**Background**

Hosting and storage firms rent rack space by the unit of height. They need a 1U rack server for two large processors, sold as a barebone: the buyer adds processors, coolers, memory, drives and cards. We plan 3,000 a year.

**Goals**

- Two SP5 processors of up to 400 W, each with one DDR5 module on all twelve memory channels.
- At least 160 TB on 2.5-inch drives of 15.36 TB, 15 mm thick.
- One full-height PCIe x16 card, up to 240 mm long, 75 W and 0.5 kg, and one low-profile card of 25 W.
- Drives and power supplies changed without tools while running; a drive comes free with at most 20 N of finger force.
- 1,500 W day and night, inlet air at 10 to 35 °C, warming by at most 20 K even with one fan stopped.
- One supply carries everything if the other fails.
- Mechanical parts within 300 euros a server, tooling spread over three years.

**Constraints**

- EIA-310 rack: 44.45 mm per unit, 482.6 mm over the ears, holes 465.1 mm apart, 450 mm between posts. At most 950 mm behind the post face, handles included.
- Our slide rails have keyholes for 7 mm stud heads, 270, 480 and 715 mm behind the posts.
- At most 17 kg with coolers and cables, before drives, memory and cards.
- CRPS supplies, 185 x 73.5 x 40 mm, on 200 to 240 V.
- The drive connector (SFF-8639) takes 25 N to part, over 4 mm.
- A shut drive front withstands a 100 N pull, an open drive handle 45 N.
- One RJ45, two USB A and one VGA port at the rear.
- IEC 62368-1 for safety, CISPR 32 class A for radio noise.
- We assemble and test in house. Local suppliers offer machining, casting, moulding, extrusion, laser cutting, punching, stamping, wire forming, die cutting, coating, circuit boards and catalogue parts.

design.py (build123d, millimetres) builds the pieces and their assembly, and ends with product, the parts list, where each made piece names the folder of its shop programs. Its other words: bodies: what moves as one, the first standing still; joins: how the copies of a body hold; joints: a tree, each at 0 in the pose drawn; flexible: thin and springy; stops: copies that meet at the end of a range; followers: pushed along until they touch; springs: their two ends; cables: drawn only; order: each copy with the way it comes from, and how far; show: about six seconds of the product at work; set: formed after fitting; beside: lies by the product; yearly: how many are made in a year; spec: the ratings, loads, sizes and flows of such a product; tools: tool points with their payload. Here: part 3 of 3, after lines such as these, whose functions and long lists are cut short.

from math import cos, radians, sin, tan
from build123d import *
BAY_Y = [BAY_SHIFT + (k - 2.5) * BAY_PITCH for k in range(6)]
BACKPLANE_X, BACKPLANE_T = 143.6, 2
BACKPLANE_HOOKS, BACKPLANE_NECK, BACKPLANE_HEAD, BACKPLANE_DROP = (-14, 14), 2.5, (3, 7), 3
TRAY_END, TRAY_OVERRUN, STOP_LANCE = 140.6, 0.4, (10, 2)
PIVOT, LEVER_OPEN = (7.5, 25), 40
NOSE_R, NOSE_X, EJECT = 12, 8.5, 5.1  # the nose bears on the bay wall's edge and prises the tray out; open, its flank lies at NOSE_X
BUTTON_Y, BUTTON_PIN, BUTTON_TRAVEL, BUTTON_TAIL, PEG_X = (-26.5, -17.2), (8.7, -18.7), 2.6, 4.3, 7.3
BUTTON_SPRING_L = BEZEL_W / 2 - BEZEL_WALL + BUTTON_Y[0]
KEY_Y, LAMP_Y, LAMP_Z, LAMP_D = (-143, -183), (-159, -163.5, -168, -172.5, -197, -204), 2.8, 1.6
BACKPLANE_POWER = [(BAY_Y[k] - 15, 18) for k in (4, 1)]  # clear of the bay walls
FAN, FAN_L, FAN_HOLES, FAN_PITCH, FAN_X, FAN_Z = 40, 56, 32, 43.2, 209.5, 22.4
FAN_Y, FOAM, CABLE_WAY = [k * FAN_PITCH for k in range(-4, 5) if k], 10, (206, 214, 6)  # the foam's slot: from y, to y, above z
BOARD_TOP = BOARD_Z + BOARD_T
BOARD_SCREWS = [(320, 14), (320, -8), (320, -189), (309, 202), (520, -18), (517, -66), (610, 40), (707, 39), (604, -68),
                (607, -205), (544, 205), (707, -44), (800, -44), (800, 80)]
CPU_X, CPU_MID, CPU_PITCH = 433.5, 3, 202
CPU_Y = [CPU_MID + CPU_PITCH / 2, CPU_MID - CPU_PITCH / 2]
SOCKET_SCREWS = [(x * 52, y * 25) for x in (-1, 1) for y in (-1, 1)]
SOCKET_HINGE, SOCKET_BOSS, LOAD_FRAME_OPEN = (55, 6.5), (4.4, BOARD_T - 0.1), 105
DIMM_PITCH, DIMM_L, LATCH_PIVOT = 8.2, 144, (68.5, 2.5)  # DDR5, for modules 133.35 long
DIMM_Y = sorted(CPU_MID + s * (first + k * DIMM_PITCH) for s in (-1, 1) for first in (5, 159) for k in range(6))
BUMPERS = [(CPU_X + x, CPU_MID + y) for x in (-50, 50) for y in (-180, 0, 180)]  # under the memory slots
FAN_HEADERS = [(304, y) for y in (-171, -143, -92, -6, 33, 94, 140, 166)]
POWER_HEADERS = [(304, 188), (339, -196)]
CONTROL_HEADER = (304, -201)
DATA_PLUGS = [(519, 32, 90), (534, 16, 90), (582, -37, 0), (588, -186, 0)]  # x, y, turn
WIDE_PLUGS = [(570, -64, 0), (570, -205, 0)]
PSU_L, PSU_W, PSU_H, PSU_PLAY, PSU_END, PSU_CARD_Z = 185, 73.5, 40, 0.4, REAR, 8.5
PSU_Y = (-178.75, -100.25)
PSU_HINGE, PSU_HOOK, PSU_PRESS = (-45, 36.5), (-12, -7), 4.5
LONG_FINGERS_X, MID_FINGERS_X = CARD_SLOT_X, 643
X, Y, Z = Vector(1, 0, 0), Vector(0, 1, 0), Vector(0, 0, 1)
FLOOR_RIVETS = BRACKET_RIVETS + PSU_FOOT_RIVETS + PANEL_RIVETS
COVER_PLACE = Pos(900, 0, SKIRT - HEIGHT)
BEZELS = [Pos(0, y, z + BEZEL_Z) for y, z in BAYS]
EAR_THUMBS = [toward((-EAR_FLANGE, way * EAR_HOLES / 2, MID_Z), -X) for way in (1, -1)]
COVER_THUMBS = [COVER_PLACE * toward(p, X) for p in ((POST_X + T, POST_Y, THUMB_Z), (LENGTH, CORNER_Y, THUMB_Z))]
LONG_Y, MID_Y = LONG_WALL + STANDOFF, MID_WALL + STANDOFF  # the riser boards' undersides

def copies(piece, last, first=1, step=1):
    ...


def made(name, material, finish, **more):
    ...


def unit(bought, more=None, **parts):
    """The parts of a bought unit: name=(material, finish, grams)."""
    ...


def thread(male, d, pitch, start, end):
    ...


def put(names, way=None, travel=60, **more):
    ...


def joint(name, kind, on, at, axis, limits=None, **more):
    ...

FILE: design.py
def cable(d, finish, *points):
    points = [Vector(p) for p in points]
    ways = [(b - a).normalized() for a, b in zip(points[:1] + points[:-1], points[1:] + points[-1:])]
    return {"d": d, "finish": finish, "through": [["chassis", list(p), list(way)] for p, way in zip(points, ways)]}


GALVANISED, PLASTIC, FILLED, ZINC, BLACK = "galvanised steel DX51D", "PC-ABS V0", "PA6-GF30 V0", "zinc steel", "black plastic"
STEEL, LCP = ("steel", ZINC), "liquid-crystal polymer"

LONG_RISER = ["Long cage-1", "Long riser-1", "Card slot-1", "Long strap-1", *copies("Short label", 2), *copies("Riser standoff", 2), *copies("Riser screw", 2),
              "Tall frame-1", *copies("Tall blank", 2), "Card retainer-1", "Panel standoff-1", "Blank screw-1"]

MID_RISER = ["Mid cage-1", "Mid riser-1", *copies("Card slot", 3, 2), "Mid strap-1", "Long label-1", *copies("Riser standoff", 4, 3), *copies("Riser screw", 4, 3),
             "Low frame-1", *copies("Frame rivet", 2), *copies("Card post", 2), "Low blank-1", "Panel standoff-2", "Blank screw-2"]
SOLDERED = [*copies("Processor socket", 2), *copies("Memory slot", 24), *copies("Supply socket", 2), *copies("Riser socket", 2), *copies("Data plug", 4),
            *copies("Wide plug", 2), "Port stack-1", "VGA shell-1", "Code display-1", *copies("Rear key", 2)]
RIVETS = len(FLOOR_RIVETS)
SUPPLY_PARTS = ("Supply", "Supply contacts", "Supply blower", "Supply guard", "Supply inlet")
COVER = ["Cover-1", "Cover gasket-1", *copies("Cover pin", 8), *copies("Cover ferrule", 2)]
bodies, stops, springs, followers = {"chassis": ["Pan-1"], "cover": COVER}, [], [], []
joints = [joint("cover", "slide", "chassis", COVER_PLACE.position, Z, [0, 60], loose=True)]

for k, place in enumerate(BEZELS, 1):
    tray, lever, button = (f"{part} {k}" for part in ("tray", "lever", "button"))
    wall = f"Bay wall-{k % 6}" if k % 6 else "End wall-2"
    spot = lambda x, y, z=0: list((place * Pos(x, y, z)).position)
    bodies |= {tray: [f"Tray-{k}", f"Bezel-{k}", *[c for part in ("Drive pin", "Bezel screw", "Tray pin") for c in copies(part, 2 * k, 2 * k - 1)],
                      *[f"{part}-{k}" for part in ("Lever spring", "Button spring", "Tray spring", "Activity pipe", "Fault pipe")]],
               lever: [f"Lever-{k}"], button: [f"Button-{k}"]}
    joints += [joint(tray, "slide", "chassis", spot(0, 0), -X, [-TRAY_OVERRUN, 145], comes_out=True, after={button: BUTTON_TRAVEL, lever: LEVER_OPEN},
                     holds_by=[f"Lever-{k}", wall]),
               joint(lever, "hinge", tray, spot(*PIVOT), -Z, [0, LEVER_OPEN], after={button: BUTTON_TRAVEL}, holds_by=[f"Button-{k}", f"Lever-{k}"]),
               joint(button, "slide", tray, spot(*BUTTON_PIN), -Y, [0, BUTTON_TRAVEL])]
    followers += [{"joint": tray, "between": [f"Lever-{k}", wall], "pushed": True}]  # the lever's nose prises it out, and its heel draws it home
    stops += [{"joint": tray, "at": -TRAY_OVERRUN, "between": [f"Tray-{k}", wall]},
              {"joint": lever, "at": LEVER_OPEN, "between": [f"Lever-{k}", f"Bezel-{k}"]},
              *[{"joint": button, "at": at, "between": [f"Button-{k}", f"Tray pin-{2 * k}"]} for at in (0, BUTTON_TRAVEL)]]
    springs += [{"copy": f"Button spring-{k}", "from": [button, spot(PEG_X, BUTTON_Y[0])], "to": [tray, spot(PEG_X, BUTTON_Y[0] - BUTTON_SPRING_L)]},
                {"copy": f"Lever spring-{k}", "from": [lever, spot(1.7, 18.2, 3.45)], "to": [tray, spot(11.5, 20.9, 5.4)]}]
for k, y in enumerate(PSU_Y, 1):
    supply, latch = f"supply {k}", f"supply latch {k}"
    bodies |= {supply: [f"{part}-{k}" for part in SUPPLY_PARTS], latch: [f"Supply latch-{k}", f"Supply tab-{k}"]}
    joints += [joint(supply, "slide", "chassis", (PSU_END, y, 21), X, [0, 200], comes_out=True, after={latch: PSU_PRESS},
                     holds_by=[f"Supply latch-{k}", ("Supply divider-1", "Supply cage-1")[k - 1]]),
               joint(latch, "hinge", supply, (PSU_END + PSU_HINGE[0], y + PSU_HINGE[1], 21), -Z, [0, PSU_PRESS], holds_by="hand")]  # it bends and springs back
    stops += [{"joint": supply, "at": 0, "between": [f"Supply-{k}", f"Supply socket-{k}"]}]
for k, y in enumerate(FAN_Y, 1):
    for stage, way in (("Inlet", X), ("Outlet", -X)):
        bodies[f"{stage.lower()} rotor {k}"] = [f"{stage} rotor-{k}"]
        joints.append(joint(f"{stage.lower()} rotor {k}", "hinge", "chassis", (FAN_X, y, FAN_Z), way))
for k, y in enumerate(CPU_Y, 1):
    bodies[f"load frame {k}"] = [f"Load frame-{k}"]
    joints += [joint(f"load frame {k}", "hinge", "chassis", (CPU_X + SOCKET_HINGE[0], y, BOARD_TOP + SOCKET_HINGE[1]), Y, [0, LOAD_FRAME_OPEN],
                     holds_by="hand")]  # sprung open, and shut by its captive screw
for owner, on, places in (("Ear", "chassis", EAR_THUMBS), ("Cover", "cover", COVER_THUMBS)):
    for k, place in enumerate(places, 1):  # thumb screws also float along their axes
        bodies[f"{owner.lower()} screw {k}"] = [f"{owner} thumb screw-{k}", f"{owner} knob-{k}"]
        joints.append(joint(f"{owner.lower()} screw {k}", "hinge", on, place.position, X))
for k, (y, way) in enumerate(((y, way) for y in DIMM_Y for way in (1, -1)), 1):
    bodies[f"memory latch {k}"] = [f"Memory latch-{k}"]
    joints.append(joint(f"memory latch {k}", "hinge", "chassis", (CPU_X + way * LATCH_PIVOT[0], y, BOARD_TOP + LATCH_PIVOT[1]), Y * way, [0, 25],
                        holds_by=[f"Memory latch-{k}", f"Memory slot-{(k + 1) // 2}"]))
for k, (name, parts, at) in enumerate((("long riser", LONG_RISER, (LONG_FINGERS_X, LONG_Y, 10)), ("mid riser", MID_RISER, (MID_FINGERS_X, MID_Y, 10))), 1):
    bodies[name] = parts
    joints.append(joint(name, "slide", "chassis", at, Z, [0, 45], comes_out=True, lifts_off=True))  # its socket's grip and the cover keep it down
    stops.append({"joint": name, "at": 0, "between": [parts[1], f"Riser socket-{k}"]})

BACK, PLUG_Z = BACKPLANE_X + BACKPLANE_T + 6, BOARD_TOP + 13
SLEEVE, ROUND = "#4a4a4e plastic", [(cos(radians(a)), sin(radians(a))) for a in range(0, 361, 60)]
cables = [  # the last fan's lead is pressed into its foam
    *[cable(3, "black rubber", (FAN_X + FAN_L / 2, y + 18, 39), *[(FAN_X + x, y + FAN_PITCH / 2, 39) for x in (40, 55, 60)],
            (288, (y + FAN_PITCH / 2 + hy) / 2, 27), (hx, hy, 20), (hx, hy, BOARD_TOP + 6)) for y, (hx, hy) in zip(FAN_Y, FAN_HEADERS)],
    cable(9, SLEEVE, (BACK, BAY_Y[3], 10), (186, 60, 24), (195, 110, 35), (191, 175, 36), (205, 204, 36), (232, 210, 36), (275, 210.5, 36), (350, 211, 36), (490, 211, 35),
          (517, 208, 34), (529, 175, 28), (528, 95, 27), (520, 58, 23), (*DATA_PLUGS[0][:2], PLUG_Z)),
    cable(8, SLEEVE, (BACK, BAY_Y[4], 10), (180, 125, 14), (189, 180, 22), (205, 206, 26), (232, 211, 26), (275, 211, 26), (350, 213, 27), (490, 213, 26), (519, 210, 25),
          (539, 175, 22), (541, 95, 26), (535, 45, 24), (*DATA_PLUGS[1][:2], PLUG_Z)),
    cable(7, "#6a6838 plastic", (BACK, BAY_Y[5], 10), (185, 195, 12), (222, 211, 17), (275, 211, 17), (350, 214, 18), (495, 214, 17), (524, 211, 19), (549, 175, 14),
          (547, 85, 22), (558, 30, 13), (566, 5, 13), (576, -18, 22), (*DATA_PLUGS[2][:2], PLUG_Z)),
    cable(11, "#24404e plastic", (BACK, BAY_Y[2], 10), (176, -50, 20), (186, -110, 24), (186, -170, 32), (203, -205, 35), (232, -210, 35), (275, -210.5, 35), (330, -209, 35),
          (480, -209, 33), (535, -209, 25), (*WIDE_PLUGS[1][:2], PLUG_Z)),
    cable(9, SLEEVE, (BACK, BAY_Y[1], 10), (190, -125, 12), (194, -178, 21), (206, -203, 24), (232, -210, 24), (275, -210.5, 24), (345, -205, 24), (490, -205, 23),
          (517, -205, 24), (542, -180, 26), (560, -130, 26), (561, -90, 23), (*WIDE_PLUGS[0][:2], PLUG_Z)),
    *[cable(5, "black rubber", (545, -172, 26), (562 + k, -135, 24), (567 + 5 * k, -100, 21), (WIDE_PLUGS[0][0] + 6 * k, WIDE_PLUGS[0][1], PLUG_Z))
      for k in (-3, -2, -1, 1, 2, 3)],  # its pairs fan out
    cable(7, "black rubber", (BACK, BAY_Y[0], 10), (185, -198, 12), (222, -211, 16), (275, -211, 16), (340, -214, 18), (500, -213, 16), (530, -198, 22), (562, -187, 24),
          (*DATA_PLUGS[3][:2], PLUG_Z)),
    *[cable(2.2, colour, (BACK, inlet + k, z), (165, way * 140 + k, 28), (174, way * 170 + k, 26), (200, way * 205 + k, 10), (240, way * 210 + k, 10.5),
            (280, way * 210 + k, 10.5), (x - 4, y + way * 6 + k, 24), (x, y + k, BOARD_TOP + 10))
      for (x, y), (inlet, z), way, plus in zip(POWER_HEADERS, BACKPLANE_POWER, (1, -1), ("#d02850 plastic", "#e8d838 plastic"))
      for k, colour in ((-1.5, plus), (1.5, "black rubber"))],
    *[cable(1.2, "black rubber", (33, k - 183, 3.2), (60, k - 200, 2.4), (135, k - 204.5, 2.4), (170, k - 204.5, 2.6), (245, k - 210, 7), (272, k - 210, 7),
            (287, k - 203, 14), (CONTROL_HEADER[0] + k, CONTROL_HEADER[1], BOARD_TOP + 6)) for k in (-1.2, 0, 1.2)],  # a flat cable of ten cores
    *[cable(2, "white plastic", *[(x, y + 7 * c, 30 + 11.5 * s) for c, s in ROUND]) for x, y in ((303, 211), (305, -210.5), (519, 210))],  # ties
    cable(11.6, "white plastic", (486, -209, 32.3), (498, -209, 30.8), (510, -209, 29)),  # marker sleeves
    cable(9.6, "white plastic", (553, -155, 26), (556.5, -143, 26), (559.5, -132, 26)),
]

product = {
    "name": "1U dual-socket rack server",
    "yearly": 3000,
    "pieces": {
        **{k: v for name in ("Pan", "Roof", "Bay wall", "End wall", "Backplane cover", "Cover", "Fan bracket", "Supply cage", "Supply divider",
                             "Rear panel", "Long cage", "Mid cage", "Tall frame", "Low frame", "Card retainer") for k, v in made(name, GALVANISED, ZINC).items()},
        **{k: v for name in ("Tray", "Drive pin", "Tall blank", "Low blank") for k, v in made(name, "stainless steel 304", "stainless steel").items()},
        **{k: v for name in ("Front frame", "Bezel") for k, v in made(name, PLASTIC, BLACK).items()},
        **{k: v for name in ("Long strap", "Mid strap") for k, v in made(name, "PA6 V0", "#38383a plastic", flexible=True).items()},
        **{k: v for name in ("Short label", "Long label") for k, v in made(name, "PC", "#f0f03c plastic").items()},
        **{k: v for name in ("Mainboard", "Backplane", "Control board", "Long riser", "Mid riser") for k, v in made(name, "FR4", "#1e1e20 plastic").items()},
        **made("Lever", FILLED, BLACK),
        **made("Button", PLASTIC, "#0a6ee0 plastic"),
        **made("Button spring", "spring steel", "blackened steel"),
        **made("Lever spring", "stainless spring steel 301", "stainless steel", flexible=True),
        **made("Tray spring", "stainless spring steel 301", "stainless steel", flexible=True),
        **made("Ear", "aluminium 6063-T6", "black paint"),
        **made("Film", "PC V0", BLACK),
        **made("Fan foam", "foam", "black rubber"),
        **{f"{owner} standoff": {"bought": "STANDOFF M3x4"} for owner in ("Board", "Riser", "Pan", "Panel")},
        "Ear standoff": {"bought": "STANDOFF M3x3"}, "Backplane post": {"bought": "STANDOFF M3x6"}, "Corner nut": {"bought": "CLINCH M3"},
        "Card post": {"bought": "STANDOFF M3x16"},
        # The machine screws carry a locking patch
        "Board screw": {"bought": "ISO7045 M3x5"}, "Riser screw": {"bought": "ISO7045 M3x5"}, "Earth screw": {"bought": "ISO7045 M3x5"},
        "Cover screw": {"bought": "ISO7380 M3x5"}, "Blank screw": {"bought": "ISO7380 M3x5"}, "Socket screw": {"bought": "ISO7380 M3x8"},
        "Ear screw": {"bought": "ISO10642 M3x5"}, "Bezel screw": {"bought": "TAPPING 2.2x6.5"}, "Bumper": {"bought": "FOOT 10x3"},
        **unit("wafer head screw M2 x 3.5", {"Control_screw": {"threads": [thread(True, 2, 0.4, (0, 0, 0), (0, 0, -3.5))]}}, Control_screw=(*STEEL, 0.1)),
        **unit("solder nut M2 x 1.6, tinned", {"Control_nut": {"threads": [thread(False, 2, 0.4, (0, 0, 0), (0, 0, 1.6))]}}, Control_nut=(*STEEL, 0.1)),
        **unit("countersunk tubular rivet 2.4, steel, grip 1.4", {"Cage_rivet": {"set": True}}, Cage_rivet=(*STEEL, 0.1)),
        **unit("countersunk tubular rivet 2.4, steel, grip 2", {"Chassis_rivet": {"set": True}}, Chassis_rivet=(*STEEL, 0.1)),
        **unit("countersunk tubular rivet 2.4 x 3, steel, grip 2", {"Frame_rivet": {"set": True}}, Frame_rivet=(*STEEL, 0.1)),
        **unit("flat head tubular rivet 2.4, steel, grip 2", {"Skirt_rivet": {"set": True}}, Skirt_rivet=(*STEEL, 0.1)),
        **unit("hinge pin 2.5 x 16, hardened, knurled at its last 2", Tray_pin=(*STEEL, 0.6)),
        **unit("flexible light pipe, lens 2, fibre 0.75 x 129", {"Activity_pipe": {"flexible": True}}, Activity_pipe=("acrylic", "clear", 0.1)),
        **unit("flexible light pipe, lens 2, fibre 0.75 x 133", {"Fault_pipe": {"flexible": True}}, Fault_pipe=("acrylic", "clear", 0.1)),
        **unit("fabric-over-foam EMI gasket 5 x 1.6, self-adhesive", Cover_gasket=("foam", "grey plastic", 0.5)),
        **unit("self-clinching pin 3 x 10", Guide_pin=(*STEEL, 0.6)),
        **unit("self-clinching keyhole stud 7 x 4.5", Rail_stud=(*STEEL, 1)),
        **unit("self-clinching pin 3 x 4", Cage_pin=(*STEEL, 0.2)),
        **unit("self-clinching pin 3 x 4", Cover_pin=(*STEEL, 0.2)),
        **unit("captive panel thumb screw M5, black cap", Ear_ferrule=(*STEEL, 5), Ear_thumb_screw=(*STEEL, 6), Ear_knob=("ABS", BLACK, 1.7)),
        **unit("captive panel thumb screw M3, blue cap", Cover_ferrule=(*STEEL, 2), Cover_thumb_screw=(*STEEL, 2), Cover_knob=("ABS", "#1478b4 plastic", 0.5)),
        **unit("counter-rotating fan 40 x 56 12 V 37 W 37 CFM 2400 Pa", Fan=("PBT", "#303032 plastic", 70), Inlet_rotor=("PBT", BLACK, 20),
               Outlet_rotor=("PBT", BLACK, 20)),
        **unit("pull-through fan mount 3.5", Fan_mount=("silicone", "black rubber", 0.2)),
        **unit("CRPS power supply 185 x 73.5 x 40, 230 V in, 12 V 1600 W out, fused", {"Supply_latch": {"flexible": True}},
               Supply=(*STEEL, 900), Supply_contacts=("FR4", "gold", 2), Supply_blower=("PBT", "#303032 plastic", 55),
               Supply_guard=("steel", "chrome", 4), Supply_inlet=("PA66 V0", BLACK, 15), Supply_latch=("stainless spring steel 301", "stainless steel", 3),
               Supply_tab=("PC", "#30c8e0 plastic", 2)),
        **unit("CRPS card edge connector 2 x 25, right angle", Supply_socket=(LCP, BLACK, 22)),
        **unit("SP5 land grid socket", Processor_socket=(LCP, "#8a7555 plastic", 45)),
        **unit("SP5 socket retention frame", Socket_frame=("steel", "#b4ad98 paint", 120), Load_frame=("steel", "#c2bba6 paint", 35),
               Socket_tab=("PC", "#2a6fd0 plastic", 0.2)),
        **unit("SP5 backplate, insulated", {"Backplate": {"threads": [thread(False, 3, 0.5, (x, y, SOCKET_BOSS[1]), (x, y, -2.5)) for x, y in SOCKET_SCREWS]}},
               Backplate=(*STEEL, 130)),
        **unit("DDR5 DIMM socket, 288 contacts", Memory_slot=(LCP, "#2444a8 plastic", 8), Memory_latch=("PA66 V0", "#f0f0e0 plastic", 0.3)),
        **unit("PCIe x16 card edge socket", Riser_socket=(LCP, BLACK, 9)),
        **unit("PCIe x16 card edge connector", Card_slot=(LCP, BLACK, 9)),
        **unit("MCIO x8 receptacle and cable plug", Data_plug=(LCP, BLACK, 6)),
        **unit("MCIO x16 receptacle and cable plug", Wide_plug=(LCP, BLACK, 11), Pull_tab=("PET", "#48a8f0 plastic", 0.1)),
        **unit("RJ45 jack over two USB A sockets", Port_stack=("steel", "nickel", 16), USB_tongue=(LCP, "#1050d0 plastic", 0.3)),
        **unit("VGA socket DE-15, right angle", VGA_shell=("steel", "nickel", 8), VGA_insert=("PBT", "#1848c0 plastic", 1)),
        **unit("two-digit LED display, right angle", Code_display=("epoxy", "#8c9496 plastic", 2)),
        **unit("tactile switch 7.4, right angle", Rear_key=("PA66", "light grey plastic", 0.7)),
        **unit("press-fit light pipe 1.6 x 3, ribbed", Light_pipe=("PC", "clear", 0.01)),
        **unit("side-push tactile switch with cap", Front_key=("PA66", "white plastic", 0.1)),
    },
    "bodies": bodies, "joints": joints, "stops": stops, "springs": springs, "followers": followers,
    "joins": [  # standoffs, studs, pins, nuts and ferrules are self-clinching: the sheet flows into their grooves
        *[[c, "Pan-1", "press"] for c in (*copies("Board standoff", len(BOARD_SCREWS)), *copies("Ear standoff", 4), *copies("Pan standoff", 5),
                                          *copies("Rail stud", 6), "Cage pin-1", "Corner nut-1")],
        ["Panel standoff-1", "Tall frame-1", "press"], ["Panel standoff-2", "Low frame-1", "press"], ["Guide pin-1", "Supply cage-1", "press"],
        *[[c, "Mid cage-1", "press"] for c in copies("Card post", 2)], ["Tall frame-1", "Long cage-1", "weld"],  # five spot welds
        *[[f"{lamp} pipe-{k}", f"{part}-{k}", how] for k in range(1, 13) for lamp in ("Activity", "Fault") for part, how in (("Bezel", "press"), ("Tray", "glue"))],
        *[["Front frame-1", c, "snap"] for c in copies("Bay wall", 10)],
        *[[c, "Backplane cover-1", "press"] for c in copies("Backplane post", 4)],
        *[[c, "Cover-1", "press"] for c in copies("Cover pin", 8) + copies("Cover ferrule", 2)],
        *[[f"Ear ferrule-{k}", f"Ear-{k}", "press"] for k in (1, 2)],
        *[[f"{owner} knob-{k}", f"{owner} thumb screw-{k}", "press"] for owner in ("Ear", "Cover") for k in (1, 2)],
        *[[f"Riser standoff-{k}", "Long cage-1" if k < 3 else "Mid cage-1", "press"] for k in range(1, 5)],
        *[[f"Tray pin-{k}", f"Bezel-{(k + 1) // 2}", "press"] for k in range(1, 25)],
        *[[f"Drive pin-{k}", f"Tray-{(k + 1) // 2}", "weld"] for k in range(1, 25)],
        *[[c, "Front frame-1", "press"] for c in copies("Light pipe", len(LAMP_Y))],
        *[[c, "Mainboard-1", "solder"] for c in SOLDERED],  # of the data and wide plugs only the receptacles; the plugs latch in
        *[[c, "Control board-1", "solder"] for c in copies("Front key", 2) + copies("Control nut", 2)],
        ["Card slot-1", "Long riser-1", "solder"], ["Card slot-2", "Mid riser-1", "solder"], ["Card slot-3", "Mid riser-1", "solder"],
        ["Film-1", "Pan-1", "glue"], ["Short label-1", "Long cage-1", "glue"], ["Short label-2", "Long strap-1", "glue"],
        ["Long label-1", "Mid strap-1", "glue"], ["Cover gasket-1", "Cover-1", "glue"],
        *[[c, "Pan-1", "glue"] for c in copies("Bumper", len(BUMPERS))], ["Fan foam-1", "Fan-1", "glue"], ["Fan foam-2", "Fan-8", "glue"],
    ],
    "beside": COVER + copies("Cover thumb screw", 2) + copies("Cover knob", 2),
    "cables": cables,
    "order": [
        put(["Pan-1"]),
        put(copies("Board standoff", len(BOARD_SCREWS)), -Z, 10),
        put(copies("Rail stud", 3) + copies("Ear standoff", 4, 3) + ["Pan standoff-1", "Cage pin-1"], Y, 10),
        put(copies("Rail stud", 6, 4) + copies("Ear standoff", 2) + ["Pan standoff-2"], -Y, 10),
        put(copies("Pan standoff", 5, 3) + ["Corner nut-1"], X, 20), put(["Earth screw-1"], X, 20),
        put(["Film-1"], Z), put(copies("Bumper", len(BUMPERS)), Z),
        put(copies("Bay wall", 5) + copies("End wall", 2), Z), put(copies("Bay wall", 10, 6), Z),
        put(copies("Cage rivet", 36), -Z, 10), put(["Roof-1"], Z, 10), put(copies("Cage rivet", 72, 37), Z, 10),
        put(copies("Skirt rivet", 2), Y, 10), put(copies("Skirt rivet", 4, 3), -Y, 10),
        {"group": "supply cage", "steps": [put(["Supply cage-1"]), put(["Guide pin-1"], -Y, 15)]},
        put(["Supply divider-1", "Fan bracket-1"], Z), put(["@supply cage"], Z), put(["Rear panel-1"], Z),
        put(copies("Chassis rivet", RIVETS), -Z, 10), put(copies("Chassis rivet", RIVETS + 4, RIVETS + 1), -Y, 10),
        {"group": "control", "steps": [put(["Control board-1"]), put(copies("Front key", 2) + copies("Control nut", 2), Z, 10)]},
        put(["@control"], -X, 40), put(copies("Control screw", 2), -Z, 10),
        put(["Front frame-1"], -X, 20), put(copies("Light pipe", len(LAMP_Y)), -X, 10),
        *[step for k, way in ((1, Y), (2, -Y)) for step in (
            put([f"Ear-{k}"], way, 20), put(copies("Ear screw", 2 * k, 2 * k - 1), way, 10),
            put([f"Ear {part}-{k}" for part in ("ferrule", "thumb screw", "knob")], -X, 30))],
        put(["Backplane-1"], path=[[0, 0, BACKPLANE_DROP], [9, 0, 0], [0, 0, 50]]),
        {"group": "strip", "steps": [put(["Backplane cover-1"]), put(copies("Backplane post", 4), Z, 10)]},
        put(["@strip"], Z, 20), put(["Cover screw-1"], Y, 10), put(["Cover screw-2"], -Y, 10),
        *[{"group": f"fan {k}", "steps": [put([f"{part}-{k}" for part in ("Fan", "Inlet rotor", "Outlet rotor")]),
                                          put(copies("Fan mount", 4 * k, 4 * k - 3), -X, 15)]} for k in range(1, 9)],
        put([f"@fan {k}" for k in range(1, 9)], path=[[0, 0, 14], [4, 0, 0], [0, 0, 50]]),
        put(copies("Fan foam", 2), Z),
        {"group": "mainboard", "steps": [
            put(["Mainboard-1"]),
            put(SOLDERED + copies("Memory latch", 48) + copies("Pull tab", 2) + copies("USB tongue", 2) + ["VGA insert-1"], Z, 40),
            put(copies("Backplate", 2), -Z, 10), put(copies("Socket frame", 2) + copies("Load frame", 2) + copies("Socket tab", 4), Z, 40),
            put(copies("Socket screw", 8), Z, 40)]},
        put(["@mainboard"], path=[[-6.5, 0, 0], [0, 0, 60]]), put(copies("Board screw", len(BOARD_SCREWS)), Z),

        {"group": "long riser", "steps": [
            put(["Long riser-1"]), put(["Card slot-1"], Y, 20),
            {"group": "long cage", "steps": [
                put(["Tall frame-1"]), put(["Panel standoff-1"], Y, 10), put(["Long cage-1"], Z, 45), put(copies("Riser standoff", 2), -Y, 10),
                put(["Long strap-1"], in_place="threaded"), put(copies("Short label", 2), Z, 10)]},
            put(["@long cage"], Z, 45), put(copies("Riser screw", 2), Y, 140),
            put(copies("Tall blank", 2), Y, 130), put(["Card retainer-1"], Y, 10), put(["Blank screw-1"], Y, 10)]},
        {"group": "mid riser", "steps": [
            put(["Mid riser-1"]), put(["Card slot-2"], Y, 20), put(["Card slot-3"], -Y, 20),
            {"group": "mid cage", "steps": [
                put(["Low frame-1"]), put(["Panel standoff-2"], -Y, 10), put(["Mid cage-1"], Z, 30), put(copies("Frame rivet", 2), Z, 10),
                put(copies("Card post", 2), Z, 20), put(copies("Riser standoff", 4, 3), -Y, 80), put(["Mid strap-1"], in_place="threaded"),
                put(["Long label-1"], Z, 10)]},
            put(["@mid cage"], Z, 40), put(copies("Riser screw", 4, 3), Y, 90), put(["Low blank-1"], -Y, 90), put(["Blank screw-2"], -Y, 10)]},
        put(["@long riser"], Z), put(["@mid riser"], Z),
        *[{"group": f"tray {k}", "steps": [
            put([f"Bezel-{k}"]), put([f"Lever spring-{k}"], -X, 20),
            {"group": f"latch {k}", "steps": [put([f"Lever-{k}"]), put([f"Button-{k}"], -Y, 10), put([f"Button spring-{k}"], -Y, 10)]},
            put([f"@latch {k}"], -X, 20), put(copies("Tray pin", 2 * k, 2 * k - 1), Z, 20),
            put([f"Tray spring-{k}"], X, 15),
            {"group": f"pinned tray {k}", "steps": [put([f"Tray-{k}"]), put(copies("Drive pin", 2 * k, 2 * k - 1), -Z, 10)]},
            put([f"@pinned tray {k}"], X, 10), put(copies("Bezel screw", 2 * k, 2 * k - 1), X, 135),
            put([f"Activity pipe-{k}", f"Fault pipe-{k}"], in_place="threaded")]} for k in range(1, 13)],
        put([f"@tray {k}" for k in range(1, 13)], -X, 150),  # with their levers open, which are shut last
        *[put([f"{part}-{k}" for part in (*SUPPLY_PARTS, "Supply latch", "Supply tab")], X, 220) for k in (1, 2)],
        {"group": "cover", "steps": [put(["Cover-1"]), put(["Cover gasket-1"], -Z, 15), put(copies("Cover pin", 4), Y, 10), put(copies("Cover pin", 8, 5), -Y, 10),
                                     put([f"Cover {part}-{k}" for k in (1, 2) for part in ("ferrule", "thumb screw", "knob")], X, 20)]},
        put(["@cover"], Z),
    ],

    "show": [{"light": True, "move": {name: 1440 for name in bodies if "rotor" in name}, "seconds": 1.5, "steady": True},
             {"move": {"button 8": BUTTON_TRAVEL, "supply latch 2": PSU_PRESS}, "seconds": 0.5},
             {"move": {"lever 8": LEVER_OPEN, "load frame 1": LOAD_FRAME_OPEN}, "seconds": 1},
             {"move": {"tray 8": 110, "supply 2": 120, "long riser": 45}, "seconds": 1.5},
             {"move": {"tray 8": EJECT, "supply 2": 0, "long riser": 0}, "seconds": 1},
             {"move": {"lever 8": 0, "tray 8": 0, "load frame 1": 0}, "seconds": 0.5},
             {"move": {"button 8": 0, "supply latch 2": 0}, "seconds": 0.3}],
    "spec": {
        "watts": 1500, "grams": 14940,  # fully fitted; the mass includes cables and two heat sinks, which aren't pieces here
        "loads": [{"joint": "lever 8", "newtons": 45}, {"on": "Bezel-8", "newtons": 100, "way": [-1, 0, 0]}],
        "work": [{"drive": "lever 8", "by": "finger", "out": "tray 8", "travel": 5, "newtons": 25}],  # a drive's plug
        "mates": [["Ear-1", "rack 19 1U"], ["Supply-1", "CRPS"], ["Supply cage-1", "CRPS bay"], ["Tray-1", "drive 2.5 bay"], ["Fan-1", "fan 40"],
                  ["Fan bracket-1", "fan 40 seat"], ["Tall blank-1", "PCIe bracket"], ["Supply inlet-1", "C14"], ["Port stack-1", "RJ45 jack"]],
        "swap": {"pull": [-1, 0, 0], "grip": "Lever-8", "release": "button 8", "tools": False},
        "air": {"in": [-1, 0, 0], "watts": 1500, "rise": 20},
    },
}
